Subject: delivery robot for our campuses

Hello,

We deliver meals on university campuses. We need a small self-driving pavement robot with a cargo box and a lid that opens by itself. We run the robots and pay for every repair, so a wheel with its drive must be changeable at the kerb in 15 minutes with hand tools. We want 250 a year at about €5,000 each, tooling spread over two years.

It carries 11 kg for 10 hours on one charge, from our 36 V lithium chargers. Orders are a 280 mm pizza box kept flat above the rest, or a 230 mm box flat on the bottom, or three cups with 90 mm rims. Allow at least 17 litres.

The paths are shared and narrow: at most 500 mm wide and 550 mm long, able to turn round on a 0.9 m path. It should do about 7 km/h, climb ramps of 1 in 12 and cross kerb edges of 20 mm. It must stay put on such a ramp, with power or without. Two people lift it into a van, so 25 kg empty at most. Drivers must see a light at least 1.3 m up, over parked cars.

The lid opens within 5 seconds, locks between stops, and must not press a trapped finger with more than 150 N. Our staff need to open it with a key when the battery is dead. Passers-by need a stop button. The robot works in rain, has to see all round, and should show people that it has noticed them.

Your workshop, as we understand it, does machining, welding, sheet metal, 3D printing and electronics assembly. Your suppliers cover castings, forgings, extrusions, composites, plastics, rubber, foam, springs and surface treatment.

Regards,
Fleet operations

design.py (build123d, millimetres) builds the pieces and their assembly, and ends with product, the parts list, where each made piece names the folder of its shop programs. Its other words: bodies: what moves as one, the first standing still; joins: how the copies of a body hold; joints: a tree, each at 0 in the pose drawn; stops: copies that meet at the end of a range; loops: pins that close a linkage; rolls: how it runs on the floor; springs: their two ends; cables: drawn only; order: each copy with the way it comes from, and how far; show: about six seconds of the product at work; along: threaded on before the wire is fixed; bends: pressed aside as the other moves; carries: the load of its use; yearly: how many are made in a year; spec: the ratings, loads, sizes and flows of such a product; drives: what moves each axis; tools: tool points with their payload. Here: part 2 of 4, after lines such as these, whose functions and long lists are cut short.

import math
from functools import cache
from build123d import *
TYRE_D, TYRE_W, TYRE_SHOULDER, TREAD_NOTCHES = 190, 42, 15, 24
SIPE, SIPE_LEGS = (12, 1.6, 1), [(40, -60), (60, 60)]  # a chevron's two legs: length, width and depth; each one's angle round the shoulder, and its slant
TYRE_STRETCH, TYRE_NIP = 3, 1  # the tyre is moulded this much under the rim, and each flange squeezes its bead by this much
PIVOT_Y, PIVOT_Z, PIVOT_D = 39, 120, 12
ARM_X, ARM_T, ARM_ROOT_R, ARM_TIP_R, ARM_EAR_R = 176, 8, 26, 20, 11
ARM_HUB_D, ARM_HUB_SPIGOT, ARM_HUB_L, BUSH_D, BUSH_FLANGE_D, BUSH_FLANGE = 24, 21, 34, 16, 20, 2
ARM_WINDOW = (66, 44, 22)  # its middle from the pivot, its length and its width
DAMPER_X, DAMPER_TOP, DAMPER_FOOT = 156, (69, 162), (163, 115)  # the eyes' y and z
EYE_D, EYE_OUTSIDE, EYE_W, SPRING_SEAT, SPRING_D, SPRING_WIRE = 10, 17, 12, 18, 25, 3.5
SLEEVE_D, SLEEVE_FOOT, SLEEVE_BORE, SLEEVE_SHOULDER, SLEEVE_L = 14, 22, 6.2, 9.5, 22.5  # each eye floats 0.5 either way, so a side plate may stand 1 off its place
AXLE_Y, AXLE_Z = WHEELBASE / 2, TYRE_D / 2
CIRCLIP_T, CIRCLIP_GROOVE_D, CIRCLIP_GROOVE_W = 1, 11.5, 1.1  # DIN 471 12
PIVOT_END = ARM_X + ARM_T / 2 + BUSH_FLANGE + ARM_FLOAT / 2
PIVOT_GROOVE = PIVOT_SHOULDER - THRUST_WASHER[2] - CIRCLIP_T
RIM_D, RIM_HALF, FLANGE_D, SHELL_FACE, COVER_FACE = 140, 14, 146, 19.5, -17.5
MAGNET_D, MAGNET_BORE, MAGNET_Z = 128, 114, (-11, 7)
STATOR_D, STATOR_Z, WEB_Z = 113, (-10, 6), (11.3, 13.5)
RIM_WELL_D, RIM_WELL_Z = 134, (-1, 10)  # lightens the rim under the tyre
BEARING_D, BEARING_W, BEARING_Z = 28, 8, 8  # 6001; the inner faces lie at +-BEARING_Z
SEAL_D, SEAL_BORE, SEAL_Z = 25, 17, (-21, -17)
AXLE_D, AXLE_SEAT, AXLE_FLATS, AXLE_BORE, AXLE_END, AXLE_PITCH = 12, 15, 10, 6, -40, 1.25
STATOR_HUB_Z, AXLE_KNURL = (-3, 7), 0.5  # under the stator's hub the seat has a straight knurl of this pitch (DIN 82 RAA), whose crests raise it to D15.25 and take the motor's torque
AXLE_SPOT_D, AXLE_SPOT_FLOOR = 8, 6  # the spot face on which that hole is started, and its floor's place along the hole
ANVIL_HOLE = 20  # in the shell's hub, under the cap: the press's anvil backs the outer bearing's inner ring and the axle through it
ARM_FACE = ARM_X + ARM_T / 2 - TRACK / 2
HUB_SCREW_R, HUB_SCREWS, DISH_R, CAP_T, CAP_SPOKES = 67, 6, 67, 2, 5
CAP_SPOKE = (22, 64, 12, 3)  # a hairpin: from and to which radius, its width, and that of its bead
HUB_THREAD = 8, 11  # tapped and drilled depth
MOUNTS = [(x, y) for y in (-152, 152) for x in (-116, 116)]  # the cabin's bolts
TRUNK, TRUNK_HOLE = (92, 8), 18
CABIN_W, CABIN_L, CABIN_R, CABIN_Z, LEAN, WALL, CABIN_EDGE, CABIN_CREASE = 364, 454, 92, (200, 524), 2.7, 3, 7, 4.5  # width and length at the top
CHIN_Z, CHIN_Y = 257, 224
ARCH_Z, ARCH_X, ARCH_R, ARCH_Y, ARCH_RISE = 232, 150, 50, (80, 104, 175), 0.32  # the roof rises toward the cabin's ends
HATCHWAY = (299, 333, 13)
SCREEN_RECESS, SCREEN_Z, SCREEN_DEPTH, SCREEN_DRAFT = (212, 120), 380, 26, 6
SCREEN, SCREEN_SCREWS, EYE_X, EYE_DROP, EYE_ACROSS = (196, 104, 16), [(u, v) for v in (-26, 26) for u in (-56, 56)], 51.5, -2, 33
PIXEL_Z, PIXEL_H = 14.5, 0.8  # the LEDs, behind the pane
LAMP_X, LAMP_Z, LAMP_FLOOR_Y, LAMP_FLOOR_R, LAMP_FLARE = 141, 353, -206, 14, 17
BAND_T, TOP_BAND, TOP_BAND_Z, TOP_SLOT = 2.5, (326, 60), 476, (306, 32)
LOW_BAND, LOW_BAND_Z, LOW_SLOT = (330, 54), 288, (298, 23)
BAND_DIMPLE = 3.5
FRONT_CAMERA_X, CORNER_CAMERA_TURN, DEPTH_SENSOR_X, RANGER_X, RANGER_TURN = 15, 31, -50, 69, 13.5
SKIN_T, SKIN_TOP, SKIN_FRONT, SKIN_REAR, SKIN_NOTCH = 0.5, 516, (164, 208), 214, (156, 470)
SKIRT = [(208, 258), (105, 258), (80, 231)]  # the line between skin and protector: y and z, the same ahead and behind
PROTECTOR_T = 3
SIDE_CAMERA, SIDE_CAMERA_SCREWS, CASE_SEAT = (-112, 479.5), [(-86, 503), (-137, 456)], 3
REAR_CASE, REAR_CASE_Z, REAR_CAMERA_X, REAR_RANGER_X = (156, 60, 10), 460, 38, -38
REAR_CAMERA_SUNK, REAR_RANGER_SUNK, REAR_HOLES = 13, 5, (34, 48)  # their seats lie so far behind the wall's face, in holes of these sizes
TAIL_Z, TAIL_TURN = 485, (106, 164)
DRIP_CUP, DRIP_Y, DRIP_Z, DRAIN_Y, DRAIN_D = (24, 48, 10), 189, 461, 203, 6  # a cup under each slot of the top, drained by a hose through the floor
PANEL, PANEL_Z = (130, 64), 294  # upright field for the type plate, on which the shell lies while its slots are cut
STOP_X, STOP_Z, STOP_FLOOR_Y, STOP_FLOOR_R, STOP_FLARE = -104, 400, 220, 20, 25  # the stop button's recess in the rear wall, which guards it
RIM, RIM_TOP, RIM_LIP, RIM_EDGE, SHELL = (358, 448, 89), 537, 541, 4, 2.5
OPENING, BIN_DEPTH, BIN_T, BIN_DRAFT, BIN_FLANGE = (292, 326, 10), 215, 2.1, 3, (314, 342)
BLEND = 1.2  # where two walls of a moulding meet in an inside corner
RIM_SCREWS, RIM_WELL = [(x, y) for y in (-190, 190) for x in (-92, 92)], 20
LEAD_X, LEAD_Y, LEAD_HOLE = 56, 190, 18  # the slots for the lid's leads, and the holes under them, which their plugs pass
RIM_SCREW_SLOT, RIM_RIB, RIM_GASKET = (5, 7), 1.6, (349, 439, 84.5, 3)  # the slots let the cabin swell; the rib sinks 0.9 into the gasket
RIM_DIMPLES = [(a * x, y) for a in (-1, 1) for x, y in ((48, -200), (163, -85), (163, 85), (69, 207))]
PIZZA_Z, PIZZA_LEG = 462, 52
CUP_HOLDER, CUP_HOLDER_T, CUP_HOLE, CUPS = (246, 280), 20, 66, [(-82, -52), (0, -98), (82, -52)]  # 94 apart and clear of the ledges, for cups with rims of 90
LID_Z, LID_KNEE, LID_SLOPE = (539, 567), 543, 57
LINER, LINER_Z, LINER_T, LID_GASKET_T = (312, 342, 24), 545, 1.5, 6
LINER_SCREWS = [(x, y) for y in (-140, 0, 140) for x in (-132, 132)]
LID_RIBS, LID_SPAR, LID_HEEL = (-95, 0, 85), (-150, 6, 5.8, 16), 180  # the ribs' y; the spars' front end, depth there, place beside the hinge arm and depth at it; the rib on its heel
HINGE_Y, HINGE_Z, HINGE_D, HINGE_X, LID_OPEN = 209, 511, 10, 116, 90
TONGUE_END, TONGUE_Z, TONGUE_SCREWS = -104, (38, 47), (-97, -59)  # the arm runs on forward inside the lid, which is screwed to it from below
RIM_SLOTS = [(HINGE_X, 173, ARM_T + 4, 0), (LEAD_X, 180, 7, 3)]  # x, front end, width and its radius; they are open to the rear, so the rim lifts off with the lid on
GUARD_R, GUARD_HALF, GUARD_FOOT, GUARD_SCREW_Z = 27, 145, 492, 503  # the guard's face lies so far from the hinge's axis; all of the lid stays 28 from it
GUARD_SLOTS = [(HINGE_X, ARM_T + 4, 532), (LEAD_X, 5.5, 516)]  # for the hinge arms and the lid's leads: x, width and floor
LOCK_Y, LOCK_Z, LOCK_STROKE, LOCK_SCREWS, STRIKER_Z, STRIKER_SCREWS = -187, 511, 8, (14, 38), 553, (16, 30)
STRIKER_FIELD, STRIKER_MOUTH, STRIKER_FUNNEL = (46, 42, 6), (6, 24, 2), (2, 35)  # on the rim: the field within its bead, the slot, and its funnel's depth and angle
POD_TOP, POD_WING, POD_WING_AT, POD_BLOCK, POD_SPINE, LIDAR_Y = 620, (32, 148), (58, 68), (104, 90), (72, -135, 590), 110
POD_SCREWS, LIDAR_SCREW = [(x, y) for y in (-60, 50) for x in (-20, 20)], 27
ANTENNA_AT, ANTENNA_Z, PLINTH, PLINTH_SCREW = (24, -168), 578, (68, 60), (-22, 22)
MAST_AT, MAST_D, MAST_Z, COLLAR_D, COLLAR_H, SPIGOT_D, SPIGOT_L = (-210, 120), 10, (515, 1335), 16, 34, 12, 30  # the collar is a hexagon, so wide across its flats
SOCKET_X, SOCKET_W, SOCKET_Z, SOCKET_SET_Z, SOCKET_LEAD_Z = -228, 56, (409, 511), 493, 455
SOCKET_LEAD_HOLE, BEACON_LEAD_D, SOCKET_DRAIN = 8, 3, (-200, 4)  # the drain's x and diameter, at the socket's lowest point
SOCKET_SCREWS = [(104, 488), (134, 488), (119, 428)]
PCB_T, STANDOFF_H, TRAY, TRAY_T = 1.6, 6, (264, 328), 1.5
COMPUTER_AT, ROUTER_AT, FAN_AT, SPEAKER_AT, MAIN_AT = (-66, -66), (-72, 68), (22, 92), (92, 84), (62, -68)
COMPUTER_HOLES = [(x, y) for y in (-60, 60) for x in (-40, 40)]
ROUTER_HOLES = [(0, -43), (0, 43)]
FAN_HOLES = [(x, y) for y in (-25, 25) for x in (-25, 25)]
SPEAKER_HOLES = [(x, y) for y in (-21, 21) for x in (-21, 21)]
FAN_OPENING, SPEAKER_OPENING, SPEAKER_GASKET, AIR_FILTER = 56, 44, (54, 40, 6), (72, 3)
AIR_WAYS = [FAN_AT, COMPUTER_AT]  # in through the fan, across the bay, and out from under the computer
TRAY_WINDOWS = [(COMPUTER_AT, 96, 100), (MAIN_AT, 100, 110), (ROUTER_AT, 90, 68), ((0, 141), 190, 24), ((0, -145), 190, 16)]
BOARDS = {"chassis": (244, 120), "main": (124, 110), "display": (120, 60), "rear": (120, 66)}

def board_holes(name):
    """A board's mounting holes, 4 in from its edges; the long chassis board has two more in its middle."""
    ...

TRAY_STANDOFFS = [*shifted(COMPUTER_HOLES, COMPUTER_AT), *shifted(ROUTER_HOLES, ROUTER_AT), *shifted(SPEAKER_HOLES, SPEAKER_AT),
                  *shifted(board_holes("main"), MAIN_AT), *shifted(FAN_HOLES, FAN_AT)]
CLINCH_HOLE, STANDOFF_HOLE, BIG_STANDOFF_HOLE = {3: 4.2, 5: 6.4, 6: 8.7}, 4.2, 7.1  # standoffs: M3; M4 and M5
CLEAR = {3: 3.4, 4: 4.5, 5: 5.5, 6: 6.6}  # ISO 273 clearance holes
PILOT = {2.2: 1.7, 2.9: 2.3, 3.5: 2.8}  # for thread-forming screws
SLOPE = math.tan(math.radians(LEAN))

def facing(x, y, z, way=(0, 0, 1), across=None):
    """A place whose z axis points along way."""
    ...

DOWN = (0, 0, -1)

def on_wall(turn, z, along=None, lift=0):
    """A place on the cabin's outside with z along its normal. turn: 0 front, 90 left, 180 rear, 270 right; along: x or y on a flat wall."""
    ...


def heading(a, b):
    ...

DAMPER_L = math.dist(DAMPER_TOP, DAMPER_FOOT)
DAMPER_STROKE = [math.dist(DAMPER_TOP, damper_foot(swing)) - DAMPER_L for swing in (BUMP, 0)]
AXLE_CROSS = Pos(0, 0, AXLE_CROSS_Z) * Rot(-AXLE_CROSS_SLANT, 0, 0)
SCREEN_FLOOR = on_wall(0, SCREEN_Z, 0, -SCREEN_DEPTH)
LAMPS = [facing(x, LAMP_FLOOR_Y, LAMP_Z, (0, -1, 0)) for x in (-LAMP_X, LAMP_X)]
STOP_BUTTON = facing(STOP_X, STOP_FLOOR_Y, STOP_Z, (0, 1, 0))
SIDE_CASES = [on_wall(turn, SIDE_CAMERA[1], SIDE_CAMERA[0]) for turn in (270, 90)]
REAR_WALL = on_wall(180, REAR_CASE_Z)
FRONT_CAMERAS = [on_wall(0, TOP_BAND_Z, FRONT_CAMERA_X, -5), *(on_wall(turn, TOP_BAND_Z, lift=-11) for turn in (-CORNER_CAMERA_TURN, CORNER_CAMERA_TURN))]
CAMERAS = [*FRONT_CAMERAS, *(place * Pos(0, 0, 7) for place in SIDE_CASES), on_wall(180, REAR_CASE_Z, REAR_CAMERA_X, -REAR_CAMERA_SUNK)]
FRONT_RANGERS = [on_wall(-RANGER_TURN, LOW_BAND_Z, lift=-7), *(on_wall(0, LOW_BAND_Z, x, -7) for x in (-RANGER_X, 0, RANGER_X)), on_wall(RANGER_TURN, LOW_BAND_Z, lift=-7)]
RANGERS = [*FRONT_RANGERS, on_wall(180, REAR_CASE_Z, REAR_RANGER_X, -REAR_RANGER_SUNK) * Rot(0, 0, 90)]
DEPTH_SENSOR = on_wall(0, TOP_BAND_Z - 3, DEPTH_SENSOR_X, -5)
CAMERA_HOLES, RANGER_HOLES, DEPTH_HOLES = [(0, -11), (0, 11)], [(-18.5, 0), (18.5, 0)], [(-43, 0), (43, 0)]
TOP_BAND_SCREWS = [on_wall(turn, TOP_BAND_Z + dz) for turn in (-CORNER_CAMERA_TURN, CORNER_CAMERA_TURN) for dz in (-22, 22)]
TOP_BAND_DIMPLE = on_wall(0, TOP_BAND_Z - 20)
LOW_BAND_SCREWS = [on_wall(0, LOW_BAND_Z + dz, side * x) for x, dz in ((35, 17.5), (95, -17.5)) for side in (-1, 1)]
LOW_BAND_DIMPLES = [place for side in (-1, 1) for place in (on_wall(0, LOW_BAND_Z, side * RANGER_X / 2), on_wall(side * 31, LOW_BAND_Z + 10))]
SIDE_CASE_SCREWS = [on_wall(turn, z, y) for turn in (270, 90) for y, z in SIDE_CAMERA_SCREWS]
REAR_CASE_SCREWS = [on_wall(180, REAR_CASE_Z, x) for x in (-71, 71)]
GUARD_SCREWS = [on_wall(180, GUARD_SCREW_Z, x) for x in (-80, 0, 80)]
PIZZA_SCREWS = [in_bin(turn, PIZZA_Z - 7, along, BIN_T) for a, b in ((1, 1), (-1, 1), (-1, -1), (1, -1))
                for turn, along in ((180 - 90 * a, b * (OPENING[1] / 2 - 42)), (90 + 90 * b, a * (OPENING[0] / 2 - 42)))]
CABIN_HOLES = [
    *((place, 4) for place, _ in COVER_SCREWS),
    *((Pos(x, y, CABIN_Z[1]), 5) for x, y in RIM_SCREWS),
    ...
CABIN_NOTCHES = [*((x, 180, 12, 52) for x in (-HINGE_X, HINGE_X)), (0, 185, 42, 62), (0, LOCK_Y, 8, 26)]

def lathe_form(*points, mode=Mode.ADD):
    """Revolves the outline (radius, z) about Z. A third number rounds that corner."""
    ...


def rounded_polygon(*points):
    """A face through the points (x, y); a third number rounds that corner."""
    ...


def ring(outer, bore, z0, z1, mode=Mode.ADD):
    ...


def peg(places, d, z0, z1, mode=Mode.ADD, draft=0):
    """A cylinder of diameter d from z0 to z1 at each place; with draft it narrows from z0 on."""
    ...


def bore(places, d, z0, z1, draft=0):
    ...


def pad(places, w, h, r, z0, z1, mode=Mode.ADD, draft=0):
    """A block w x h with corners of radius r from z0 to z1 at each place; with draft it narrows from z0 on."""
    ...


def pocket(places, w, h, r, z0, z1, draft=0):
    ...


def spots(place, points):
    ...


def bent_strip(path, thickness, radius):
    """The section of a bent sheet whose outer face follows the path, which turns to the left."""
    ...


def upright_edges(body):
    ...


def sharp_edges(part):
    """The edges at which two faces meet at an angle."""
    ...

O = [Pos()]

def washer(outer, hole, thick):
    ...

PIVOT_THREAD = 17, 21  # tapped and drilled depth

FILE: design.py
def make_pivot_shaft():
    with BuildPart() as shaft:
        lathe_form((0, -PIVOT_END), (PIVOT_D / 2 - 0.5, -PIVOT_END), (PIVOT_D / 2, 0.5 - PIVOT_END), (PIVOT_D / 2, PIVOT_END - 0.5), (PIVOT_D / 2 - 0.5, PIVOT_END), (0, PIVOT_END))
        for end in (Pos(0, 0, PIVOT_END), Pos(0, 0, -PIVOT_END) * Rot(180, 0, 0)):
            tapped_hole([end], 6, 1, *PIVOT_THREAD)
        for side in (-1, 1):
            ring(PIVOT_D + 1, CIRCLIP_GROOVE_D, side * PIVOT_GROOVE, side * (PIVOT_GROOVE + CIRCLIP_GROOVE_W), Mode.SUBTRACT)
    return shaft.part


def tapped_hole(places, d, pitch, thread, depth):
    """A blind tapped hole that goes down from each place: the thread, and the drilled hole with its point."""
    core = (d - pitch) / 2
    with BuildPart(mode=Mode.PRIVATE) as hole:
        lathe_form((0, 0), (d / 2, 0), (d / 2, -thread), (core, -thread), (core, 0.6 * core - depth), (0, -depth))
    with Locations(*places):
        add(hole.part, mode=Mode.SUBTRACT)


ARM_AXLE = (AXLE_Y - PIVOT_Y, AXLE_Z - PIVOT_Z)
ARM_EAR = (DAMPER_FOOT[0] - PIVOT_Y, DAMPER_FOOT[1] - PIVOT_Z)


def belt(*circles):
    """The outline drawn tight round circles (x, y, r), which are listed counter-clockwise."""
    spans = []
    for (x0, y0, r0), (x1, y1, r1) in zip(circles, circles[1:] + circles[:1]):
        out = Vector(1, 0).rotate(Axis.Z, heading((x0, y0), (x1, y1)) - math.degrees(math.acos((r0 - r1) / math.dist((x0, y0), (x1, y1)))))
        spans.append((Vector(x0, y0) + out * r0, Vector(x1, y1) + out * r1))
    with BuildSketch() as shape:
        with BuildLine():
            for (start, end), (following, _) in zip(spans, spans[1:] + spans[:1]):
                Line(start, end)
                TangentArc(end, following, tangent=end - start)
        make_face()
    return shape.sketch


def make_arm():
    """One plate serves all four corners; the pivot is at its origin."""
    with BuildPart() as arm:
        with BuildSketch():
            add(belt((0, 0, ARM_ROOT_R), (*ARM_AXLE, ARM_TIP_R), (*ARM_EAR, ARM_EAR_R)))
            with Locations(Rot(0, 0, heading((0, 0), ARM_AXLE) + 3) * Pos(ARM_WINDOW[0], 0)):
                SlotOverall(*ARM_WINDOW[1:], mode=Mode.SUBTRACT)
        extrude(amount=ARM_T / 2, both=True)
        with BuildSketch():  # the axle's flats take the motor's torque here
            with Locations(ARM_AXLE):
                Circle(AXLE_D / 2 + 0.1)
                Rectangle(AXLE_FLATS + 0.2, 2 * AXLE_D, mode=Mode.INTERSECT)
        extrude(amount=ARM_T / 2, both=True, mode=Mode.SUBTRACT)
        bore(O, ARM_HUB_SPIGOT + 0.2, -ARM_T, ARM_T)
        bore([Pos(*ARM_EAR)], 6, -ARM_T, ARM_T)  # M6
    return arm.part


ARM_HUB_OUTSIDE = [(ARM_HUB_SPIGOT / 2 - 0.5, 0), (ARM_HUB_SPIGOT / 2, -0.5), (ARM_HUB_SPIGOT / 2, -ARM_T), (ARM_HUB_D / 2, -ARM_T),
                   (ARM_HUB_D / 2, 0.5 - ARM_HUB_L), (ARM_HUB_D / 2 - 0.5, -ARM_HUB_L)]


def make_arm_hub():
    with BuildPart() as hub:
        r = BUSH_D / 2  # H7
        lathe_form(*ARM_HUB_OUTSIDE, (r + 0.4, -ARM_HUB_L), (r, 0.4 - ARM_HUB_L), (r, -0.4), (r + 0.4, 0))
    return hub.part


SLEEVE_OUTSIDE = [(EYE_D / 2 - 0.33, SLEEVE_L), (EYE_D / 2 - 0.03, SLEEVE_L - 0.3), (EYE_D / 2 - 0.03, SLEEVE_SHOULDER), (SLEEVE_D / 2, SLEEVE_SHOULDER),
                  (SLEEVE_D / 2, 4), (SLEEVE_FOOT / 2, 1.5), (SLEEVE_FOOT / 2, 0)]


def make_damper_sleeve():
    """The bolt clamps it, and the damper's eye turns on it. Its wide foot spreads the eye's moment over the plate."""
    with BuildPart() as sleeve:
        lathe_form(*SLEEVE_OUTSIDE, (SLEEVE_BORE / 2, 0), (SLEEVE_BORE / 2, SLEEVE_L))
    return sleeve.part


PISTON_Z = (42, 47)


def damper_eye(z):
    peg([Pos(0, 0, z) * Rot(0, 90, 0)], EYE_OUTSIDE, -EYE_W / 2, EYE_W / 2)
    bore([Pos(0, 0, z) * Rot(0, 90, 0)], EYE_D, -EYE_W / 2, EYE_W / 2)


def make_damper_body():
    with BuildPart() as body:
        end = PISTON_Z[1] + DAMPER_STROKE[1]
        lathe_form((0, 6), (5, 6), (5, 11), (SPRING_D / 2, SPRING_SEAT - 4), (SPRING_D / 2, SPRING_SEAT), (8.5, SPRING_SEAT), (8.5, end + 6), (3.05, end + 6),
                   (3.05, end), (6.5, end), (6.5, PISTON_Z[0] + DAMPER_STROKE[0]), (0, PISTON_Z[0] + DAMPER_STROKE[0]))
        damper_eye(0)
    return body.part


def make_damper_rod():
    with BuildPart() as rod:
        seat = DAMPER_L - SPRING_SEAT
        lathe_form((0, PISTON_Z[0]), (6.45, PISTON_Z[0]), (6.45, PISTON_Z[1]), (3, PISTON_Z[1]), (3, seat - 3), (8.5, seat - 3), (8.5, seat), (SPRING_D / 2, seat),
                   (SPRING_D / 2, seat + 3), (5, DAMPER_L - 11), (5, DAMPER_L - 6), (0, DAMPER_L - 6))
        damper_eye(DAMPER_L)
    return rod.part


def make_damper_spring():
    return washer(SPRING_D, SPRING_D - 2 * SPRING_WIRE, DAMPER_L - 2 * SPRING_SEAT)


# ======== Hub motor

BEARING_SEAT = BEARING_D / 2 - 0.01  # N7
HUB_SCREW_SPOTS = [Rot(0, 0, 360 * k / HUB_SCREWS) * Pos(HUB_SCREW_R, 0) for k in range(HUB_SCREWS)]
SHELL_DISH = [(0, SHELL_FACE - 0.2), (17.5, SHELL_FACE - 0.2, 2), (18, WEB_Z[1], 2), (DISH_R, WEB_Z[1], 3), (DISH_R + 0.5, SHELL_FACE)]
SHELL_OUTSIDE = [(RIM_D / 2 - 0.5, -RIM_HALF), (RIM_D / 2, 0.5 - RIM_HALF), (RIM_D / 2, RIM_HALF), (FLANGE_D / 2, RIM_HALF)]
SHELL_MAGNET_BORE = [(MAGNET_D / 2 + 0.55, -RIM_HALF), (MAGNET_D / 2 + 0.05, 0.5 - RIM_HALF), (MAGNET_D / 2 + 0.05, MAGNET_Z[1]), (60, MAGNET_Z[1])]
SHELL_BEARING_BORE = [(BEARING_SEAT + 0.5, BEARING_Z), (BEARING_SEAT, BEARING_Z + 0.5), (BEARING_SEAT, BEARING_Z + BEARING_W), (11, BEARING_Z + BEARING_W)]
SHELL_WEB = [(59.5, WEB_Z[0], 2), (18.5, WEB_Z[0], 1), (18, BEARING_Z)]
SHELL_RELIEF = [(10.9, BEARING_Z + BEARING_W + 0.6), (0, BEARING_Z + BEARING_W + 0.6)]


def make_hub_shell():
    with BuildPart() as shell:
        lathe_form(*SHELL_DISH, (FLANGE_D / 2, SHELL_FACE), *SHELL_OUTSIDE[::-1], *SHELL_MAGNET_BORE, *SHELL_WEB, *SHELL_BEARING_BORE, *SHELL_RELIEF)
        bore(O, ANVIL_HOLE, BEARING_Z, SHELL_FACE)
        ring(FLANGE_D, RIM_WELL_D, *RIM_WELL_Z, Mode.SUBTRACT)
        tapped_hole([spot * Pos(0, 0, -RIM_HALF) * Rot(180, 0, 0) for spot in HUB_SCREW_SPOTS], 3, 0.5, *HUB_THREAD)
    return shell.part


COVER_BOSS_Z = SEAL_Z[0] - 0.5
COVER_OUTSIDE = [(SEAL_D / 2 + 0.4, COVER_BOSS_Z), (17.5, COVER_BOSS_Z), (21.5, COVER_FACE), (FLANGE_D / 2 - 0.5, COVER_FACE), (FLANGE_D / 2, COVER_FACE + 0.5)]
COVER_SPIGOT = [(MAGNET_D / 2 - 0.5, -12), (MAGNET_D / 2, -12.5), (MAGNET_D / 2, -RIM_HALF), (FLANGE_D / 2, -RIM_HALF)]
COVER_WEB = [(18, -BEARING_Z), (18.5, -15.3, 2), (59.5, -15.3, 1.5), (60, -12)]
COVER_BORE = [(BEARING_SEAT + 0.5, -BEARING_Z), (BEARING_SEAT, -BEARING_Z - 0.5), (BEARING_SEAT, -BEARING_Z - BEARING_W), (SEAL_D / 2 - 0.02, -BEARING_Z - BEARING_W),
              (SEAL_D / 2 - 0.02, COVER_BOSS_Z + 0.42)]


def make_hub_cover():
    with BuildPart() as cover:
        lathe_form(*COVER_OUTSIDE, *COVER_SPIGOT[::-1], *COVER_WEB[::-1], *COVER_BORE)
        bore(HUB_SCREW_SPOTS, CLEAR[3], COVER_FACE, -RIM_HALF)
    return cover.part


AXLE_TIP = BEARING_Z + BEARING_W
AXLE_OUTER_END = [(AXLE_D / 2 - 0.5, AXLE_TIP), (AXLE_D / 2, AXLE_TIP - 0.5), (AXLE_D / 2, BEARING_Z), (AXLE_SEAT / 2 - 0.3, BEARING_Z), (AXLE_SEAT / 2 + 0.02, BEARING_Z - 0.8),
                  (AXLE_SEAT / 2 + 0.02, -BEARING_Z)]
AXLE_INNER_END = [(AXLE_D / 2 - 1, AXLE_END), (AXLE_D / 2, AXLE_END + 1), (AXLE_D / 2, -BEARING_Z), (AXLE_SEAT / 2 + 0.02, -BEARING_Z)]
AXLE_BORE_END, AXLE_THREAD_END = -3, -29


def make_axle():
    with BuildPart() as axle:
        lathe_form((0, AXLE_TIP), *AXLE_OUTER_END, *AXLE_INNER_END[-2::-1], (AXLE_BORE / 2, AXLE_END), (AXLE_BORE / 2, AXLE_BORE_END - 0.3 * AXLE_BORE), (0, AXLE_BORE_END))
        pocket([Pos(a * (AXLE_FLATS / 2 + 2), 0) for a in (-1, 1)], 4, AXLE_D, 0, AXLE_END, ARM_FACE + 0.5)
        bore([AXLE_CROSS], AXLE_SPOT_D, AXLE_SPOT_FLOOR, AXLE_SEAT)
        bore([AXLE_CROSS], AXLE_BORE - 0.1, 0, AXLE_SEAT)  # deburred from its mouth; the wires lie in a glass-silk sleeve
    return axle.part


SEAL_SLEEVE_L = -BEARING_Z - BEARING_W - ARM_FACE


def make_seal_sleeve():
    with BuildPart() as sleeve:
        r = SEAL_BORE / 2
        lathe_form((AXLE_D / 2 + 0.05, 0), (r, 0), (r, SEAL_SLEEVE_L - 0.5), (r - 0.3, SEAL_SLEEVE_L), (AXLE_D / 2 + 0.05, SEAL_SLEEVE_L))
    return sleeve.part


def make_shaft_seal():
    with BuildPart() as seal:
        lathe_form((SEAL_BORE / 2, SEAL_Z[0] + 1), (SEAL_BORE / 2 + 1, SEAL_Z[0]), (SEAL_D / 2, SEAL_Z[0]), (SEAL_D / 2, SEAL_Z[1]), (SEAL_D / 2 - 1.2, SEAL_Z[1]),
                   (SEAL_D / 2 - 1.2, SEAL_Z[0] + 1.5), (SEAL_BORE / 2 + 1.2, SEAL_Z[0] + 1.5), (SEAL_BORE / 2 + 1.2, SEAL_Z[1] - 0.5), (SEAL_BORE / 2, SEAL_Z[1] - 1))
    return seal.part


def make_stator():
    """27 wound teeth on a pressed carrier, with the Hall sensors' board."""
    (z0, z1), (hub0, hub1) = STATOR_Z, STATOR_HUB_Z
    with BuildPart() as stator:
        lathe_form((AXLE_SEAT / 2, hub0), (11, hub0), (11, z1 - 2), (36, z1 - 2), (36, z0), (41, z0), (41, z1), (11, z1), (11, hub1), (AXLE_SEAT / 2, hub1))
        pocket([Pos(0, 9)], AXLE_BORE + 1, 6, 0, hub0, 2)  # the wires' way
        with BuildSketch(Plane.XY.offset(z0)):
            with PolarLocations(0, 27):
                Polygon((40, -2), (54, -2), (54, -5.3), (56.1, -5.5), (STATOR_D / 2, 0), (56.1, 5.5), (54, 5.3), (54, 2), (40, 2), align=None)
        extrude(amount=z1 - z0)
        with PolarLocations(47.5, 27):
            with Locations((0, 0, (z0 + z1) / 2)):
                Box(11, 8.6, z1 - z0 + 5)
        pad([Pos(0, -26)], 26, 12, 2, z1 - 2, -2)
    return stator.part


def make_magnet_ring():
    """30 magnets in a steel back ring."""
    with BuildPart() as magnets:
        ring(MAGNET_D, MAGNET_BORE + 6, *MAGNET_Z)
        with PolarLocations(MAGNET_BORE / 2 + 1.6, 30):
            with Locations((0, 0, sum(MAGNET_Z) / 2)):
                Box(3.2, 11, STATOR_Z[1] - STATOR_Z[0])
    return magnets.part


TYRE_BEAD = FLANGE_D / 2 + 0.3


def tyre_body():
    r, half = TYRE_D / 2, TYRE_W / 2
    side = [((RIM_D - TYRE_STRETCH) / 2, RIM_HALF + TYRE_NIP), (TYRE_BEAD, RIM_HALF + TYRE_NIP), (TYRE_BEAD, half - 1.5), (TYRE_BEAD + 2, half), (r, half, TYRE_SHOULDER)]
    with BuildPart() as tyre:
        lathe_form(*side, *((p[0], -p[1], *p[2:]) for p in side[::-1]))
    return tyre.part


def make_tyre():
    with BuildPart() as tyre:
        add(tyre_body())
        for angle, slant in SIPE_LEGS:
            leg = Pos(TYRE_D / 2 - TYRE_SHOULDER, 0, TYRE_W / 2 - TYRE_SHOULDER) * Rot(0, angle, 0) * Pos(0, 0, TYRE_SHOULDER) * Rot(0, 0, slant)
            pocket([Rot(side, 0, 360 * k / TREAD_NOTCHES) * leg for side in (0, 180) for k in range(TREAD_NOTCHES)], *SIPE[:2], 0, -SIPE[2], 2)
    return tyre.part


def make_wheel_cap():
    face, (root, tip, wide, bead) = SHELL_FACE + CAP_T, CAP_SPOKE
    with BuildPart() as spoke:
        pad([Pos(tip, 0)], 2 * (tip - root), wide, wide / 2 - 0.5, face, face + 0.8, draft=35)
        pocket([Pos(tip, 0)], 2 * (tip - root - bead), wide - 2 * bead, wide / 2 - bead - 0.5, face, face + 0.8, -35)
        split(bisect_by=Plane(Pos(tip, 0, face) * Rot(0, 55, 0)), keep=Keep.BOTTOM)
    with BuildPart() as cap:
        r = FLANGE_D / 2
        lathe_form((0, SHELL_FACE), (r, SHELL_FACE), (r - 0.1, face + 0.8, 1), (r - 2.5, face + 0.8), (r - 3.3, face), (16.8, face), (16, face + 0.8), (14, face + 0.8), (13.2, face),
                   (9.8, face), (9, face + 0.8), (0, face + 0.8))
        with PolarLocations(0, CAP_SPOKES):
            add(spoke.part)
        lathe_form((DISH_R - 1, SHELL_FACE), (DISH_R - 0.9, SHELL_FACE - 2.5), (DISH_R - 0.1, SHELL_FACE - 2.5), (DISH_R + 0.2, SHELL_FACE))  # centres it in the shell's dish
    return cap.part


# ======== Cabin

@cache
def hull(inset=0):
    """The cabin's leaning walls with their round corners, running on above and below it."""
    z0 = CABIN_Z[0] - 20
    grow = 2 * ((CABIN_Z[1] - z0) * SLOPE - inset / math.cos(math.radians(LEAN)))
    with BuildPart() as body:
        pad(O, CABIN_W + grow, CABIN_L + grow, 0, z0, CABIN_Z[1] + 20, draft=LEAN)
        fillet(upright_edges(body), CABIN_R - inset)
    return body.part


@cache
def cabin_body(inset=0):
    """The cabin's outside, or with an inset the room inside it."""
    chin_y = CABIN_L / 2 + (CABIN_Z[1] - CHIN_Z) * SLOPE
    chin = (chin_y - CHIN_Y) / (CHIN_Z - CABIN_Z[0])
    floor, top = CABIN_Z[0] + inset, CABIN_Z[1] - inset
    with BuildPart() as arch:
        with BuildSketch(Plane.YZ.offset(ARCH_X - ARCH_R)):
            add(rounded_polygon((2 * ARCH_Y[0] - ARCH_Y[1], 2 * CABIN_Z[0] - ARCH_Z), (300, 2 * CABIN_Z[0] - ARCH_Z), (300, ARCH_Z + ARCH_RISE * (300 - ARCH_Y[2])),
                                (ARCH_Y[2], ARCH_Z, 40), (ARCH_Y[1], ARCH_Z, 10)))
            if inset:
                offset(amount=inset, kind=Kind.INTERSECTION)
        extrude(amount=150)
        pocket(O, 2 * (ARCH_X - inset), 2 * (chin_y + 4 - inset), ARCH_R - inset, 150, 300)
        inner = [e for e in sharp_edges(arch.part) if abs((e % 0.5).Z) < 0.9 and e.center().Z > 190 and e.center().X < ARCH_X + 1 and e.center().Y < chin_y + 5]
        fillet(inner, 3 + inset)
    with BuildPart() as recesses:
        narrow = 2 * (SCREEN_DEPTH + inset) * math.tan(math.radians(SCREEN_DRAFT)) - 2 * inset
        pad([SCREEN_FLOOR], SCREEN_RECESS[0] - narrow, SCREEN_RECESS[1] - narrow, 6 + inset, -inset, SCREEN_DEPTH + 5, draft=-SCREEN_DRAFT)
        for places, floor_r, flare in ((LAMPS, LAMP_FLOOR_R, LAMP_FLARE), ([STOP_BUTTON], STOP_FLOOR_R, STOP_FLARE)):
            peg(places, 2 * (floor_r + inset * math.tan(math.radians(45 - flare / 2))), -inset, 40, draft=-flare)
        fillet([edge for solid in recesses.solids() for edge in solid.faces().sort_by(lambda face: abs(face.center().Y))[0].edges()], 2 + inset)
    with BuildPart() as body:
        add(hull(inset))
        pad([facing(0, chin_y - inset - 0.1, PANEL_Z, (0, 1, 0))], PANEL[0] - inset / 2, PANEL[1] - inset / 2, 10, 0, -5, draft=-60)
        with BuildSketch(Plane.YZ):
            foot = CHIN_Y + inset * chin - inset * math.hypot(1, chin)
            add(rounded_polygon((-foot, floor, 12 - inset), (foot, floor, 12 - inset), (foot + chin * (top - floor), top), (-foot - chin * (top - floor), top)))
        extrude(amount=CABIN_W, both=True, mode=Mode.INTERSECT)
        fillet(body.edges().group_by(Axis.Z)[-1], CABIN_EDGE - inset)
        add([arch.part, mirror(arch.part, Plane.XZ, Mode.PRIVATE), mirror(arch.part, Plane.YZ, Mode.PRIVATE), Rot(0, 0, 180) * arch.part, recesses.part], mode=Mode.SUBTRACT)
        fillet(sharp_edges(body.part).filter_by(lambda e: abs(e.center().X) > PANEL[0] / 2 + 15 or e.center().Y < 200), CABIN_CREASE - inset)
    return body.part


SLOT_PLANE, SLOT_DEPTH = Plane.XZ.offset(240), 43


def cabin_openings():
    """The outlines of what is cut out of the top, the front and the floor, each on a plane that looks outward."""
    with BuildSketch(Plane.XY.offset(CABIN_Z[1])) as top:
        RectangleRounded(*HATCHWAY)
        for x, y, w, length in CABIN_NOTCHES:
            with Locations((x, y)):
                RectangleRounded(w, length, 3.5)
    with BuildSketch(SLOT_PLANE) as front:
        for size, z in ((TOP_SLOT, TOP_BAND_Z), (LOW_SLOT, LOW_BAND_Z)):
            with Locations((0, z)):
                RectangleRounded(*size, 6)
    with BuildSketch(Plane(facing(0, 0, CABIN_Z[0], DOWN))) as floor:
        for (x, y), d in (*((spot, FAN_OPENING) for spot in AIR_WAYS), (SPEAKER_AT, SPEAKER_OPENING)):
            with Locations((x, -y)):
                Circle(d / 2)
    return top.sketch, front.sketch, floor.sketch


def make_cabin():
    """One hollow shell, cut and drilled once it has taken up its moisture."""
    with BuildPart() as cabin:
        add(cabin_body())
        add(cabin_body(WALL), mode=Mode.SUBTRACT)
        top, front, floor = cabin_openings()
        extrude(top, amount=-WALL - 1, mode=Mode.SUBTRACT)
        extrude(front, amount=-SLOT_DEPTH, mode=Mode.SUBTRACT)
        extrude(floor, amount=-WALL - 1, mode=Mode.SUBTRACT)
        for size in sorted({d for _, d in CABIN_HOLES}):
            bore([place for place, d in CABIN_HOLES if d == size], size, 1, -WALL - 1)
    return cabin.part


def coating(thickness, outline, plane, depth):
    """The part of a layer on the cabin's walls that lies within an outline, which is drawn on a plane and carried outward."""
    with BuildPart() as layer:
        with BuildSketch(plane):
            add(outline)
        extrude(amount=depth)
        add(hull(-thickness), mode=Mode.INTERSECT)
        add(hull(), mode=Mode.SUBTRACT)
    return layer.part


SKIN_HOLES = [(SIDE_CAMERA, 12), *((spot, 5) for spot in SIDE_CAMERA_SCREWS)]
SOCKET_HOLES = [((MAST_AT[1], SOCKET_LEAD_Z), SOCKET_LEAD_HOLE), *((spot, 5) for spot in SOCKET_SCREWS)]


def side_skin(holes):
    """The white film on the left side."""
    (_, high), (step, _), (dip, low) = SKIRT
    outline = rounded_polygon((-SKIN_FRONT[0], SKIN_TOP, 6), (-SKIN_FRONT[1], high, 22), (-step, high, 6), (-dip, low, 10), (dip, low, 10), (step, high, 6), (SKIN_REAR, high, 10),
                              (SKIN_REAR - 10, SKIN_NOTCH[1], 10), (*SKIN_NOTCH, 8), (SKIN_NOTCH[0], SKIN_TOP, 4))
    with BuildPart() as patch:
        extrude(Plane.YZ.offset(100) * outline, amount=150)
        add(hull(), mode=Mode.INTERSECT)
    with BuildPart() as skin:
        add(Solid.thicken(Shell(face for face in patch.faces() if face.normal_at().X > 0.5), SKIN_T))
        for (y, z), d in holes:
            bore([on_wall(90, z, y)], d, -1, 2)
    return skin.part


def make_left_skin():
    return side_skin(SKIN_HOLES)


def make_right_skin():
    with BuildPart() as skin:
        add(mirror(side_skin(SKIN_HOLES + SOCKET_HOLES), Plane.YZ, Mode.PRIVATE))
    return skin.part


def make_protector():
    """The rubber band under the left skin; turned round, it serves the right."""
    (end, high), (step, _), (dip, low) = SKIRT
    half = [(dip + 0.3, low - 0.5, 10), (step + 0.3, high - 0.5, 6), (end, high - 0.5, 4), (end, ARCH_Z + 1 + ARCH_RISE * (end - ARCH_Y[2]), 4),
            (ARCH_Y[2], ARCH_Z + 1, 40), (ARCH_Y[1] - 0.5, ARCH_Z + 1, 11), (ARCH_Y[0], CABIN_Z[0] + 2, 8)]
    with BuildPart() as band:
        add(coating(PROTECTOR_T, rounded_polygon(*half, *((-y, z, r) for y, z, r in half[::-1])), Plane.YZ.offset(100), 150))
    return band.part


def camera_seats(places, reach):
    pad(places, 20, 28, 3, 0, reach)


def camera_holes(places):
    bore(places, 14.4, 0, 25)
    bore([spot for place in places for spot in spots(place, CAMERA_HOLES)], PILOT[2.2], 0, 6)


def ranger_seats(places, reach):
    pad(places, 45, 20, 3, 0, reach)


def ranger_holes(places):
    pocket(places, 31, 15.6, 3, 0, 6.5)
    pocket(places, 31, 15.6, 3, 6.5, 12, -35)
    bore([spot for place in places for spot in spots(place, RANGER_HOLES)], PILOT[2.2], 0, 5.5)


FRONT = Plane.XZ.offset(150)

def make_camera_band():
    with BuildSketch() as outline:
        with Locations((0, TOP_BAND_Z)):
            RectangleRounded(*TOP_BAND, 10)
    with BuildSketch() as ridge:
        with Locations((FRONT_CAMERA_X + 53, TOP_BAND_Z)):
            RectangleRounded(106, 20, 4)
    with BuildPart() as band:
        add(coating(BAND_T, outline.sketch, FRONT, 120))
        add(coating(BAND_T + 2, ridge.sketch, FRONT, 120))
        camera_seats(FRONT_CAMERAS[:1], 6)
        camera_seats(FRONT_CAMERAS[1:], 12)
        peg(FRONT_CAMERAS[:1], 36, 6, 15, draft=15)
        bore(FRONT_CAMERAS[:1], 24, 15, 11, 40)
        peg(FRONT_CAMERAS[1:], 30, 12, 15, draft=25)
        bore(FRONT_CAMERAS[1:], 22, 15, 13, 55)
        camera_holes(FRONT_CAMERAS)
        pad([DEPTH_SENSOR], 92, 24, 3, 0, 5.5)
        pocket([DEPTH_SENSOR * Pos(0, 2)], 92, 36, 5, 6.4, 10)
        pocket([DEPTH_SENSOR], 80, 19, 6, 0, 8)
        bore(spots(DEPTH_SENSOR, DEPTH_HOLES), PILOT[2.2], 0, 5.4)
        bore(TOP_BAND_SCREWS, CLEAR[3], -1, 5)
        bore([TOP_BAND_DIMPLE], BAND_DIMPLE, BAND_T - 1.2, 5)
    return band.part


def make_sensor_band():
    w, h = LOW_BAND[0] / 2, LOW_BAND[1] / 2
    outline = rounded_polygon((-w, LOW_BAND_Z + h, 8), (8 - w, LOW_BAND_Z - h, 26), (w - 8, LOW_BAND_Z - h, 26), (w, LOW_BAND_Z + h, 8))
    with BuildPart() as band:
        ranger_seats(FRONT_RANGERS, 8.5)
        add(hull(-BAND_T + 0.5), mode=Mode.INTERSECT)
        add(coating(BAND_T, outline, FRONT, 120))
        ranger_holes(FRONT_RANGERS)
        bore(LOW_BAND_SCREWS, CLEAR[3], -1, 5)
        bore(LOW_BAND_DIMPLES, BAND_DIMPLE, BAND_T - 1.2, 5)
    return band.part


@cache
def make_right_camera_case():
    place = SIDE_CASES[0]
    with BuildPart() as case:
        with BuildSketch(Plane(place * Pos(0, 0, -3))):
            add(rounded_polygon((-34, 31, 6), (-26, -31, 6), (35, -31, 6), (26, 31, 6)))
        extrude(amount=9)
        chamfer(case.faces().sort_by(Axis(place))[-1].edges(), 1.5)
        pad([place], 46, 48, 15, 6, 21, draft=28)
        add(hull(-SKIN_T), mode=Mode.SUBTRACT)
        pocket([place], 30, 36, 6, -3, 7)
        camera_holes(CAMERAS[3:4])
        bore([place], 21, 21, 18.5, 50)
        pad([place * Pos(0, 13)], 18, 4, 1.5, 19, 24, draft=8)  # the brow over the lens
        bore(SIDE_CASE_SCREWS[:2], CLEAR[3], -1, 4)
        bore(SIDE_CASE_SCREWS[:2], 6.6, CASE_SEAT, 12)
    return case.part


def make_left_camera_case():
    with BuildPart() as case:
        add(mirror(make_right_camera_case(), Plane.YZ, Mode.PRIVATE))
    return case.part


def make_rear_case():
    """A flat cover like the front's bands. The rear camera and rangefinder stand inside the wall, so tyres and bumper meet an obstacle first"""
    face = REAR_CAMERA_SUNK + BAND_T
    with BuildPart() as case:
        pad([REAR_WALL], *REAR_CASE, 0, BAND_T)
        chamfer(case.faces().sort_by(Axis(REAR_WALL))[-1].edges(), 1)
        camera_seats(CAMERAS[5:], REAR_CAMERA_SUNK + 1)
        ranger_seats(RANGERS[5:], REAR_RANGER_SUNK + 1)
        camera_holes(CAMERAS[5:])
        bore(CAMERAS[5:], 19, face, face - 2, 45)
        ranger_holes(RANGERS[5:])
        bore(REAR_CASE_SCREWS, CLEAR[3], -1, 4)
    return case.part


def guard_outline(r):
    """Round the hinge's axis, and straight down from there."""
    return Plane.YZ * belt((HINGE_Y, HINGE_Z, r), (HINGE_Y, GUARD_FOOT - GUARD_R, r))


def make_lid_guard():
    """Fills the space that the lid's rear edge swings round, so that no finger fits between edge and wall.
    It is open below, where the rain runs out, and covers the hinge frame's upper screws."""
    with BuildPart() as guard:
        extrude(guard_outline(GUARD_R), amount=GUARD_HALF, both=True)
        fillet([*guard.edges().group_by(Axis.X)[0], *guard.edges().group_by(Axis.X)[-1]], 2)
        extrude(guard_outline(GUARD_R - SHELL), amount=GUARD_HALF - SHELL, both=True, mode=Mode.SUBTRACT)
        split(bisect_by=Plane.XY.offset(GUARD_FOOT))
        peg(GUARD_SCREWS, 10, -1, 7)
        add(hull(), mode=Mode.SUBTRACT)
        bore(GUARD_SCREWS, CLEAR[3], -1, 4)
        bore(GUARD_SCREWS, 6.6, CASE_SEAT, 12)
        for x, wide, floor in GUARD_SLOTS:
            pocket([Pos(a * x, HINGE_Y + 25) for a in (-1, 1)], wide, 50, 0, floor, HINGE_Z + GUARD_R + 1)
    return guard.part


def make_screen():
    """LED panel in a tray, with four M3 threads and a lead in its back."""
    with BuildPart() as screen:
        pad(O, *SCREEN[:2], 4, 0, SCREEN[2])
        pocket(O, SCREEN[0] - 8, SCREEN[1] - 8, 2, SCREEN[2], PIXEL_Z)
        bore(spots(Pos(), SCREEN_SCREWS), 3, 0, 7)
    return screen.part


def make_eye_matrix():
    """The pixels of the panel that are lit as an eye; the dark ones round them aren't drawn"""
    with BuildPart() as eye:
        with BuildSketch():
            RegularPolygon(EYE_ACROSS / 2, 8, major_radius=False, rotation=22.5)
        extrude(amount=PIXEL_H)
    return eye.part


def make_screen_protector():
    """One unbroken pane, taped all round to the screen's tray."""
    with BuildPart() as pane:
        pad(O, SCREEN_RECESS[0] - 3, SCREEN_RECESS[1] - 3, 8, 0, 2)
    return pane.part


def make_drip_cup():
    """Hangs under a slot in the cabin's top by its bonded tab; the drain hose goes on its spout"""
    w, length, high = DRIP_CUP
    top = CABIN_Z[1] - WALL - DRIP_Z
    with BuildPart() as cup:
        pad(O, w, length, 4, 0, high)
        pad([Pos(w / 2 - 0.6, 0)], 1.2, 30, 0, high, top)
        pad([Pos(w / 2 + 4.5, y) for y in (-10, 10)], 11, 2.4, 0, 0, top)  # ribs
        pad([Pos(w / 2 + 5, 0)], 14, 30, 0, top - 1.5, top)
        peg(O, DRAIN_D - 1, 0, -8)
        pocket(O, w - 2.4, length - 2.4, 2.8, 1.2, high)
        bore(O, DRAIN_D - 2.8, -8, 2)
    return cup.part


def make_air_filter():
    with BuildPart() as mat:
        peg(O, AIR_FILTER[0], 0, AIR_FILTER[1])
    return mat.part


def make_headlamp():
    with BuildPart() as lamp:
        lathe_form((0, -16), (5, -16), (5, 0), (11.5, 0), (11.5, 6), (9.5, 7), (6, 10.5, 8), (0, 11))
    return lamp.part


def make_tail_light():
    """A flexible strip, laid round the left rear corner."""
    with BuildPart() as strip:
        with BuildSketch(Plane.XY.offset(TAIL_Z - 4)):
            ends = [on_wall(turn, TAIL_Z, lift=lift).position for turn in TAIL_TURN for lift in (-60, 40)]
            add(rounded_polygon(*((p.X, p.Y) for p in (ends[0], ends[1], ends[3], ends[2]))))
        extrude(amount=8)
        add(hull(-2.5), mode=Mode.INTERSECT)
        add(hull(), mode=Mode.SUBTRACT)
    return strip.part


def make_camera():
    """Board camera with an M12 lens in a 14 mm barrel."""
    with BuildPart() as camera:
        pad(O, 20, 28, 2, 0, -PCB_T)
        lathe_form((0, 0), (7, 0), (7, 14), (5.5, 14), (5.5, 13.5), (3, 15, 6), (0, 15))
        pad(O, 10, 8, 0, -PCB_T, -5)
        bore(spots(Pos(), CAMERA_HOLES), 2.4, 0, -PCB_T)
    return camera.part


def make_rangefinder():
    with BuildPart() as ranger:
        pad(O, 30, 15, 3, -10, 5)
        pad(O, 43, 8, 3, -1.6, 0)
        bore(spots(Pos(), RANGER_HOLES), 2.4, 0, -1.6)
        bore([Pos(x, 0) for x in (-7, 7)], 11, 5, 4)
    return ranger.part


def make_depth_sensor():
    with BuildPart() as sensor:
        pad(O, 92, 22, 2, 0, -PCB_T)
        pad(O, 78, 17, 5, 0, 3)
        peg([Pos(x, 0) for x in (-30, -12, 30)], 7, 3, 5)
        pad(O, 12, 8, 0, -PCB_T, -6)
        bore(spots(Pos(), DEPTH_HOLES), 2.4, 0, -PCB_T)
    return sensor.part


def make_stop_button():
    with BuildPart() as button:
        lathe_form((0, -26), (6, -26), (6, -14), (8, -14), (8, 0), (11, 0), (11, 3), (6, 3), (6, 7), (12, 7), (12, 12, 3), (0, 13))
    return button.part


def make_lte_antenna():
    with BuildPart() as antenna:
        pad(O, 100, 20, 3, 0, 2)
        pad(O, 14, 8, 2, 2, 7)
    return antenna.part


# ======== Electronics

def board(name):
    with BuildPart() as pcb:
        pad(O, *BOARDS[name], 3, 0, PCB_T)
        bore(spots(Pos(), board_holes(name)), 3.2, 0, PCB_T)
    return pcb.part


def make_chassis_board():
    return board("chassis")


def make_main_board():
    return board("main")


def make_display_board():
    return board("display")


def make_rear_board():
    return board("rear")


def make_tray():
    with BuildPart() as tray:
        with BuildSketch():
            RectangleRounded(*TRAY, 10)
            for (x, y), d in ((FAN_AT, FAN_OPENING), (SPEAKER_AT, SPEAKER_OPENING)):
                for v in range(-3, 4):
                    with Locations((x, y + v * d / 8)):
                        SlotOverall(round(d * math.sqrt(1 - (v / 3.8) ** 2)) - 4, 3.5, mode=Mode.SUBTRACT)
            for spot, w, length in TRAY_WINDOWS:
                with Locations(spot):
                    RectangleRounded(w, length, 6, mode=Mode.SUBTRACT)
        extrude(amount=TRAY_T)
        bore(spots(Pos(), TRAY_STANDOFFS), STANDOFF_HOLE, 0, TRAY_T)
        bore(spots(Pos(), MOUNTS), CLEAR[6], 0, TRAY_T)
        bore([Pos(*TRUNK)], TRUNK_HOLE + 2, 0, TRAY_T)
    return tray.part


def make_computer():
    with BuildPart() as computer:
        pad(O, 104, 130, 4, 0, 2)
        pad(O, 104, 106, 4, 2, 50)
        pocket([Pos(x, 0) for x in range(-42, 43, 7)], 4.5, 110, 0, 36, 50)  # fins
        bore(spots(Pos(), COMPUTER_HOLES), CLEAR[3], 0, 2)
    return computer.part


def make_router():
    with BuildPart() as router:
        pad(O, 30, 94, 3, 0, 2)
        pad(O, 84, 74, 4, 0, 26)
        peg([facing(x, 37, 16, (0, 1, 0)) for x in (-30, 30)], 7, 0, 8)  # SMA sockets
        bore(spots(Pos(), ROUTER_HOLES), CLEAR[3], 0, 2)
    return router.part


def make_fan():
    """60 mm standard frame, holes 50 apart."""
    with BuildPart() as fan:
        pad(O, 60, 60, 4, 0, 15)
        bore(O, 57, 0, 15)
        peg(O, 24, 1, 14)
        pad([Rot(0, 0, 45), Rot(0, 0, -45)], 60, 3, 0, 0, 2)
        pad([Rot(0, 0, 360 * k / 7) * Pos(19, 0, 8) * Rot(35, 0, 0) for k in range(7)], 16, 13, 0, -0.5, 0.5)
        bore(spots(Pos(), FAN_HOLES), 4.4, 0, 15)
    return fan.part


def make_speaker():
    with BuildPart() as speaker:
        pad(O, 50, 50, 4, 0, 2)
        lathe_form((0, 2), (23, 2), (14, 11), (14, 19), (0, 19))
        lathe_form((0, 0), (21, 0), (8, 8), (0, 6), mode=Mode.SUBTRACT)
        bore(spots(Pos(), SPEAKER_HOLES), CLEAR[3], 0, 2)
    return speaker.part


# ======== Rim and bin

RIM_WELLS = spots(Pos(), RIM_SCREWS)


@cache
def rim_body(inset=0):
    w, length, r = RIM
    with BuildPart() as body:
        pad(O, w - 2 * inset, length - 2 * inset, r - inset, CABIN_Z[1] - bool(inset), RIM_TOP - inset, draft=2)
        if not inset:
            fillet(body.edges().group_by(Axis.Z)[-1], RIM_EDGE)
        w, length, r = OPENING
        pocket(O, w + 2 * inset, length + 2 * inset, r + inset, CABIN_Z[1] - 2, RIM_LIP + 1, -1.5)
        bore(RIM_WELLS, RIM_WELL + 2 * inset, RIM_TOP + 1, CABIN_Z[1] + SHELL - inset, 1)
        for x, front, width, r in RIM_SLOTS:
            pocket([Pos(a * x, front + 40) for a in (-1, 1)], width + 2 * inset, 80 + 2 * inset, r and r + inset, RIM_TOP + 1, CABIN_Z[1] - 2, 1)
        if inset:  # inside, every wall meets the top in a round
            fillet(body.edges().group_by(Axis.Z)[-1], RIM_EDGE - inset)
        else:
            fillet(body.edges().filter_by(lambda e: abs(e.center().Z - CABIN_Z[1] - SHELL) < 0.01), BLEND)  # the wells' floors, under the plugs
    return body.part


@cache
def rim_relief():
    """The room for the bin's flange and the gasket. The rim stands on the floors of its wells, and its outer wall is a drip edge."""
    with BuildPart() as relief:
        pad(O, RIM[0] - 4, RIM[1] - 4, RIM[2] - 2, CABIN_Z[1] - 1, CABIN_Z[1] + BIN_T)
        bore(RIM_WELLS, RIM_WELL + 4, CABIN_Z[1] - 1, RIM_TOP)
    return relief.part


def make_rim():
    _, y, wide, long = CABIN_NOTCHES[2]
    with BuildPart() as rib:  # seals on the gasket, round the bin's flange and the crank
        for grow, mode, draft in ((2 + 2 * RIM_RIB, Mode.ADD, 0.5), (2, Mode.SUBTRACT, -0.5)):
            for place, (w, length) in ((Pos(), BIN_FLANGE), (Pos(0, y), (wide, long))):
                pad([place], w + grow, length + grow, 0, RIM_TOP - 1.5, CABIN_Z[1], mode, draft)
    with BuildPart() as room:
        add(rim_body(SHELL))
        add(rib.part, mode=Mode.SUBTRACT)
    with BuildPart() as rim:
        add(rim_body())
        w, length, r = OPENING
        pad(O, w + 2 * SHELL + 1, length + 2 * SHELL + 1, r + SHELL + 0.5, RIM_TOP - 1, RIM_LIP, draft=3)  # the lip that the lid's gasket closes on
        pocket(O, w, length, r, CABIN_Z[1] - 2, RIM_LIP + 1, -1.5)
        wide, long, r = STRIKER_FIELD
        field = Pos(0, -length / 2 - long / 2 - 1)
        pad([field], wide, long, r, RIM_TOP, RIM_TOP + 1.5, draft=20)  # a bead that keeps the rim's rain out of the slot
        pocket([field], wide - 6, long - 6, r - 3, RIM_TOP, RIM_TOP + 1.5, -20)
        add(room.part, mode=Mode.SUBTRACT)
        add(rim_relief(), mode=Mode.SUBTRACT)
        pocket(RIM_WELLS, *RIM_SCREW_SLOT, 2, CABIN_Z[1], RIM_TOP)
        pocket([Pos(0, LOCK_Y)], *STRIKER_MOUTH, RIM_TOP + 1, RIM_TOP - SHELL - 1, 1)
        pocket([Pos(0, LOCK_Y)], *(size - 0.2 for size in STRIKER_MOUTH[:2]), STRIKER_MOUTH[2] - 0.1, RIM_TOP - STRIKER_FUNNEL[0], RIM_TOP, -STRIKER_FUNNEL[1])
        bore(spots(Pos(), RIM_DIMPLES), 8, RIM_TOP, RIM_TOP - 1, 30)
    return rim.part


def make_rim_gasket():
    """Closed-cell foam on the cabin's top. The bays round the grommets are open to the rear, so no rain stands on them"""
    *size, thick = RIM_GASKET
    with BuildSketch() as outline:
        RectangleRounded(*size)
        bay = LEAD_HOLE + 5
        with Locations(*((x, LEAD_Y - bay / 2) for x in (-LEAD_X, LEAD_X))):
            Rectangle(bay, size[1] / 2, align=(Align.CENTER, Align.MIN), mode=Mode.SUBTRACT)
        fillet(outline.vertices().filter_by_position(Axis.X, -LEAD_X - bay, LEAD_X + bay), 6)
    with BuildSketch() as opening:
        Rectangle(BIN_FLANGE[0] + 1, BIN_FLANGE[1] + 1)
        for x, y, w, length in CABIN_NOTCHES:
            with Locations((x, y)):
                Rectangle(w, length)
        fillet(opening.vertices(), 1.5)
    with BuildPart() as gasket:
        extrude(outline.sketch, amount=thick)
        extrude(opening.sketch, amount=thick, mode=Mode.SUBTRACT)
        bore(RIM_WELLS, RIM_WELL + 6, 0, thick)
        bore([Pos(-x, LOCK_Y) for x in LOCK_SCREWS], 7, 0, thick)
    return gasket.part


def make_rim_plug():
    with BuildPart() as plug:
        peg(O, RIM_WELL + 0.1, 0, 6)
    return plug.part


@cache
def bin_body(outset=0):
    """The cargo room, or with an outset the bin's outside."""
    w, length, r = OPENING
    with BuildPart() as body:
        above = 0 if outset else BIN_T + 1
        grow = 2 * (outset / math.cos(math.radians(BIN_DRAFT)) + above * math.tan(math.radians(BIN_DRAFT)))
        pad(O, w + grow, length + grow, 0, CABIN_Z[1] + above, CABIN_Z[1] - BIN_DEPTH - outset, draft=BIN_DRAFT)
        fillet(upright_edges(body), r + 4 + outset)
        fillet(body.edges().group_by(Axis.Z)[0], r + 2 + outset)
    return body.part


def make_bin():
    with BuildPart() as tub:
        add(bin_body(BIN_T))
        pad(O, *BIN_FLANGE, 0, CABIN_Z[1], CABIN_Z[1] + BIN_T)
        add(bin_body(), mode=Mode.SUBTRACT)
        bore(PIZZA_SCREWS, CLEAR[3], 2, -BIN_T - 2)
    return tub.part


def make_pizza_support():
    """The ledge in the left rear corner, with a slot for the cargo bag's strap; turned, it serves the other three.
    A box up to 234 passes them and lies on the floor; a larger one rides on them, over the rest of the order."""
    x, y = OPENING[0] / 2, OPENING[1] / 2
    with BuildPart() as ledge:
        with BuildSketch(Plane.XY.offset(PIZZA_Z)):
            add(rounded_polygon((x, y), (x - PIZZA_LEG, y), (x - PIZZA_LEG, y - 17, 5), (x - 40, y - 40, 30), (x - 17, y - PIZZA_LEG, 5), (x, y - PIZZA_LEG)))
        extrude(amount=-3)
        pad(PIZZA_SCREWS[:2], 9, 10, 2, 0, -BIN_T - 9)
        add(bin_body(), mode=Mode.INTERSECT)
        bore(PIZZA_SCREWS[:2], PILOT[2.9], 0, -BIN_T - 8)
        pocket([Pos(x - 28, y - 28) * Rot(0, 0, -45)], 30, 3.5, 1.5, PIZZA_Z - 3, PIZZA_Z)
        bore([Pos(x - 45, y - 15), Pos(x - 15, y - 45)], 4.5, PIZZA_Z - 3, PIZZA_Z)
    return ledge.part


def make_cup_holder():
    """A foam frame that spans the bin's floor, so that it can't slide"""
    with BuildPart() as holder:
        w, length = CUP_HOLDER
        pad(O, w, length, 10, 0, CUP_HOLDER_T)
        pocket([Pos(0, length / 4 - 12)], w - 30, length / 2 - 6, 10, 0, CUP_HOLDER_T)
        bore(spots(Pos(), CUPS), CUP_HOLE, 0, CUP_HOLDER_T)
    return holder.part


# ======== Lid

LID_SCREWS = [Pos(a * HINGE_X, HINGE_Y + y) for a in (-1, 1) for y in TONGUE_SCREWS]
HINGE_PAD_Z = HINGE_Z + TONGUE_Z[1]
LID_BOSSES = [(spots(Pos(), LINER_SCREWS), LINER_Z + LINER_T), ([Pos(-x, LOCK_Y) for x in STRIKER_SCREWS], STRIKER_Z)]
PLINTH_SCREWS = [Pos(ANTENNA_AT[0] + x, ANTENNA_AT[1] + 16) for x in PLINTH_SCREW]
LID_LEADS = [Pos(0, LIDAR_Y + 18), Pos(ANTENNA_AT[0], ANTENNA_AT[1] + 8)]


@cache
def lid_body(inset=0):
    w, length, r = RIM
    knee = LID_KNEE - inset * math.tan(math.radians(LID_SLOPE / 2))
    with BuildPart() as body:
        pad(O, w - 2 * inset, length - 2 * inset, r - inset, LID_Z[0] - bool(inset), knee, draft=2)
        extrude(body.faces().sort_by(Axis.Z)[-1], amount=LID_Z[1] - inset - knee, taper=LID_SLOPE)
        fillet(body.edges().group_by(Axis.Z)[-1], 45 - inset)
        fillet(body.edges().filter_by(Plane.XY).filter_by_position(Axis.Z, knee - 0.1, knee + 0.1), 4 - inset)
    return body.part


def make_lid():
    under = LID_Z[1] - SHELL
    (front, shallow, beside, deep), rear = LID_SPAR, LID_HEEL + 4
    with BuildPart() as spar:  # deepest where it takes the hinge arm's moment
        pad([Pos(0, (front + rear) / 2)], 1.5, rear - front, 0, under + 1, under - deep, draft=0.5)
        split(bisect_by=Plane((0, front, under - shallow), z_dir=(0, deep - shallow, HINGE_Y + TONGUE_END - front)))
    with BuildPart() as room:
        add(lid_body(SHELL))
        with Locations(*((a * HINGE_X + b * beside, 0) for a in (-1, 1) for b in (-1, 1))):
            add(spar.part, mode=Mode.SUBTRACT)
        for y in LID_RIBS:
            pocket([Pos(0, y)], 290, 1.5, 0, under + 1, under - 6, 1)
        for places, z in LID_BOSSES:
            bore(places, 6.4, under + 1, z, 1)
        bore(LID_SCREWS, 2 * beside - 0.6, under + 1, HINGE_PAD_Z, 1)
        pocket([Pos(a * HINGE_X, LID_HEEL) for a in (-1, 1)], 2 * beside, 1.8, 0, under + 1, HINGE_PAD_Z, 1)
    with BuildPart() as lid:
        add(lid_body())
        add(room.part, mode=Mode.SUBTRACT)
        for places, z in LID_BOSSES:
            bore(places, PILOT[2.9] + 0.1, z, under - 1, 0.5)
        bore(LID_SCREWS, 5, HINGE_PAD_Z, under)
        bore(spots(Pos(), POD_SCREWS) + PLINTH_SCREWS, 3.2, under, LID_Z[1])
        bore(LID_LEADS, 16, under, LID_Z[1])
    return lid.part


def make_lid_liner():
    with BuildPart() as liner:
        pad(O, *LINER, 0, LINER_T)
        bore(spots(Pos(), LINER_SCREWS), 3.2, 0, LINER_T)
    return liner.part


def make_lid_gasket():
    """Semi-closed EPDM foam of 2.5 kPa: the rim's lip sinks a third into it under the 8 N that the lid lays on it."""
    w, length, r = OPENING
    with BuildPart() as gasket:
        pad(O, w + 14, length + 14, r + 12, 0, LID_GASKET_T)
        pocket(O, w - 6, length - 6, r, 0, LID_GASKET_T)
    return gasket.part


STRIKER_T, STRIKER_W, STRIKER_SLOT = 3, 18, (12, 11, LOCK_Z + 0.5)  # the slot's width, height and middle; the locked lid lifts 2, and stays on its gasket
STRIKER_NOSE, STRIKER_BEVEL, STRIKER_TAPER = 4, 1, 3  # over its nose it loses so much on each face, and on each edge
STRIKER_FIXING = (7.2, 3.2)  # slots, by which it is set 2 either way to the rim's slot
STRIKER_TIP = LOCK_Z - 12
STRIKER_PATH = [(STRIKER_T / 2, STRIKER_TIP), (STRIKER_T / 2, STRIKER_Z), (-STRIKER_SCREWS[1] - 8, STRIKER_Z)]


def make_striker():
    with BuildPart() as striker:
        with BuildSketch(Plane.XZ):
            add(bent_strip(STRIKER_PATH, STRIKER_T, STRIKER_T))
        extrude(amount=STRIKER_W / 2, both=True)
        for plane, half, cut in ((Plane.XZ, STRIKER_T / 2, STRIKER_BEVEL), (Plane.YZ, STRIKER_W / 2, STRIKER_TAPER)):
            with BuildSketch(plane):
                for a in (-1, 1):
                    add(rounded_polygon((a * half, STRIKER_TIP), (a * half, STRIKER_TIP + STRIKER_NOSE), (a * (half - cut), STRIKER_TIP)))
            extrude(amount=STRIKER_W, both=True, mode=Mode.SUBTRACT)
        pocket([facing(0, 0, STRIKER_SLOT[2], (1, 0, 0))], *STRIKER_SLOT[:2], 2, -STRIKER_T, STRIKER_T)
        with BuildSketch(Plane.XY.offset(STRIKER_Z)):
            with Locations(*((-x, 0) for x in STRIKER_SCREWS)):
                SlotOverall(*STRIKER_FIXING)
        extrude(amount=-STRIKER_T, mode=Mode.SUBTRACT)
    return striker.part
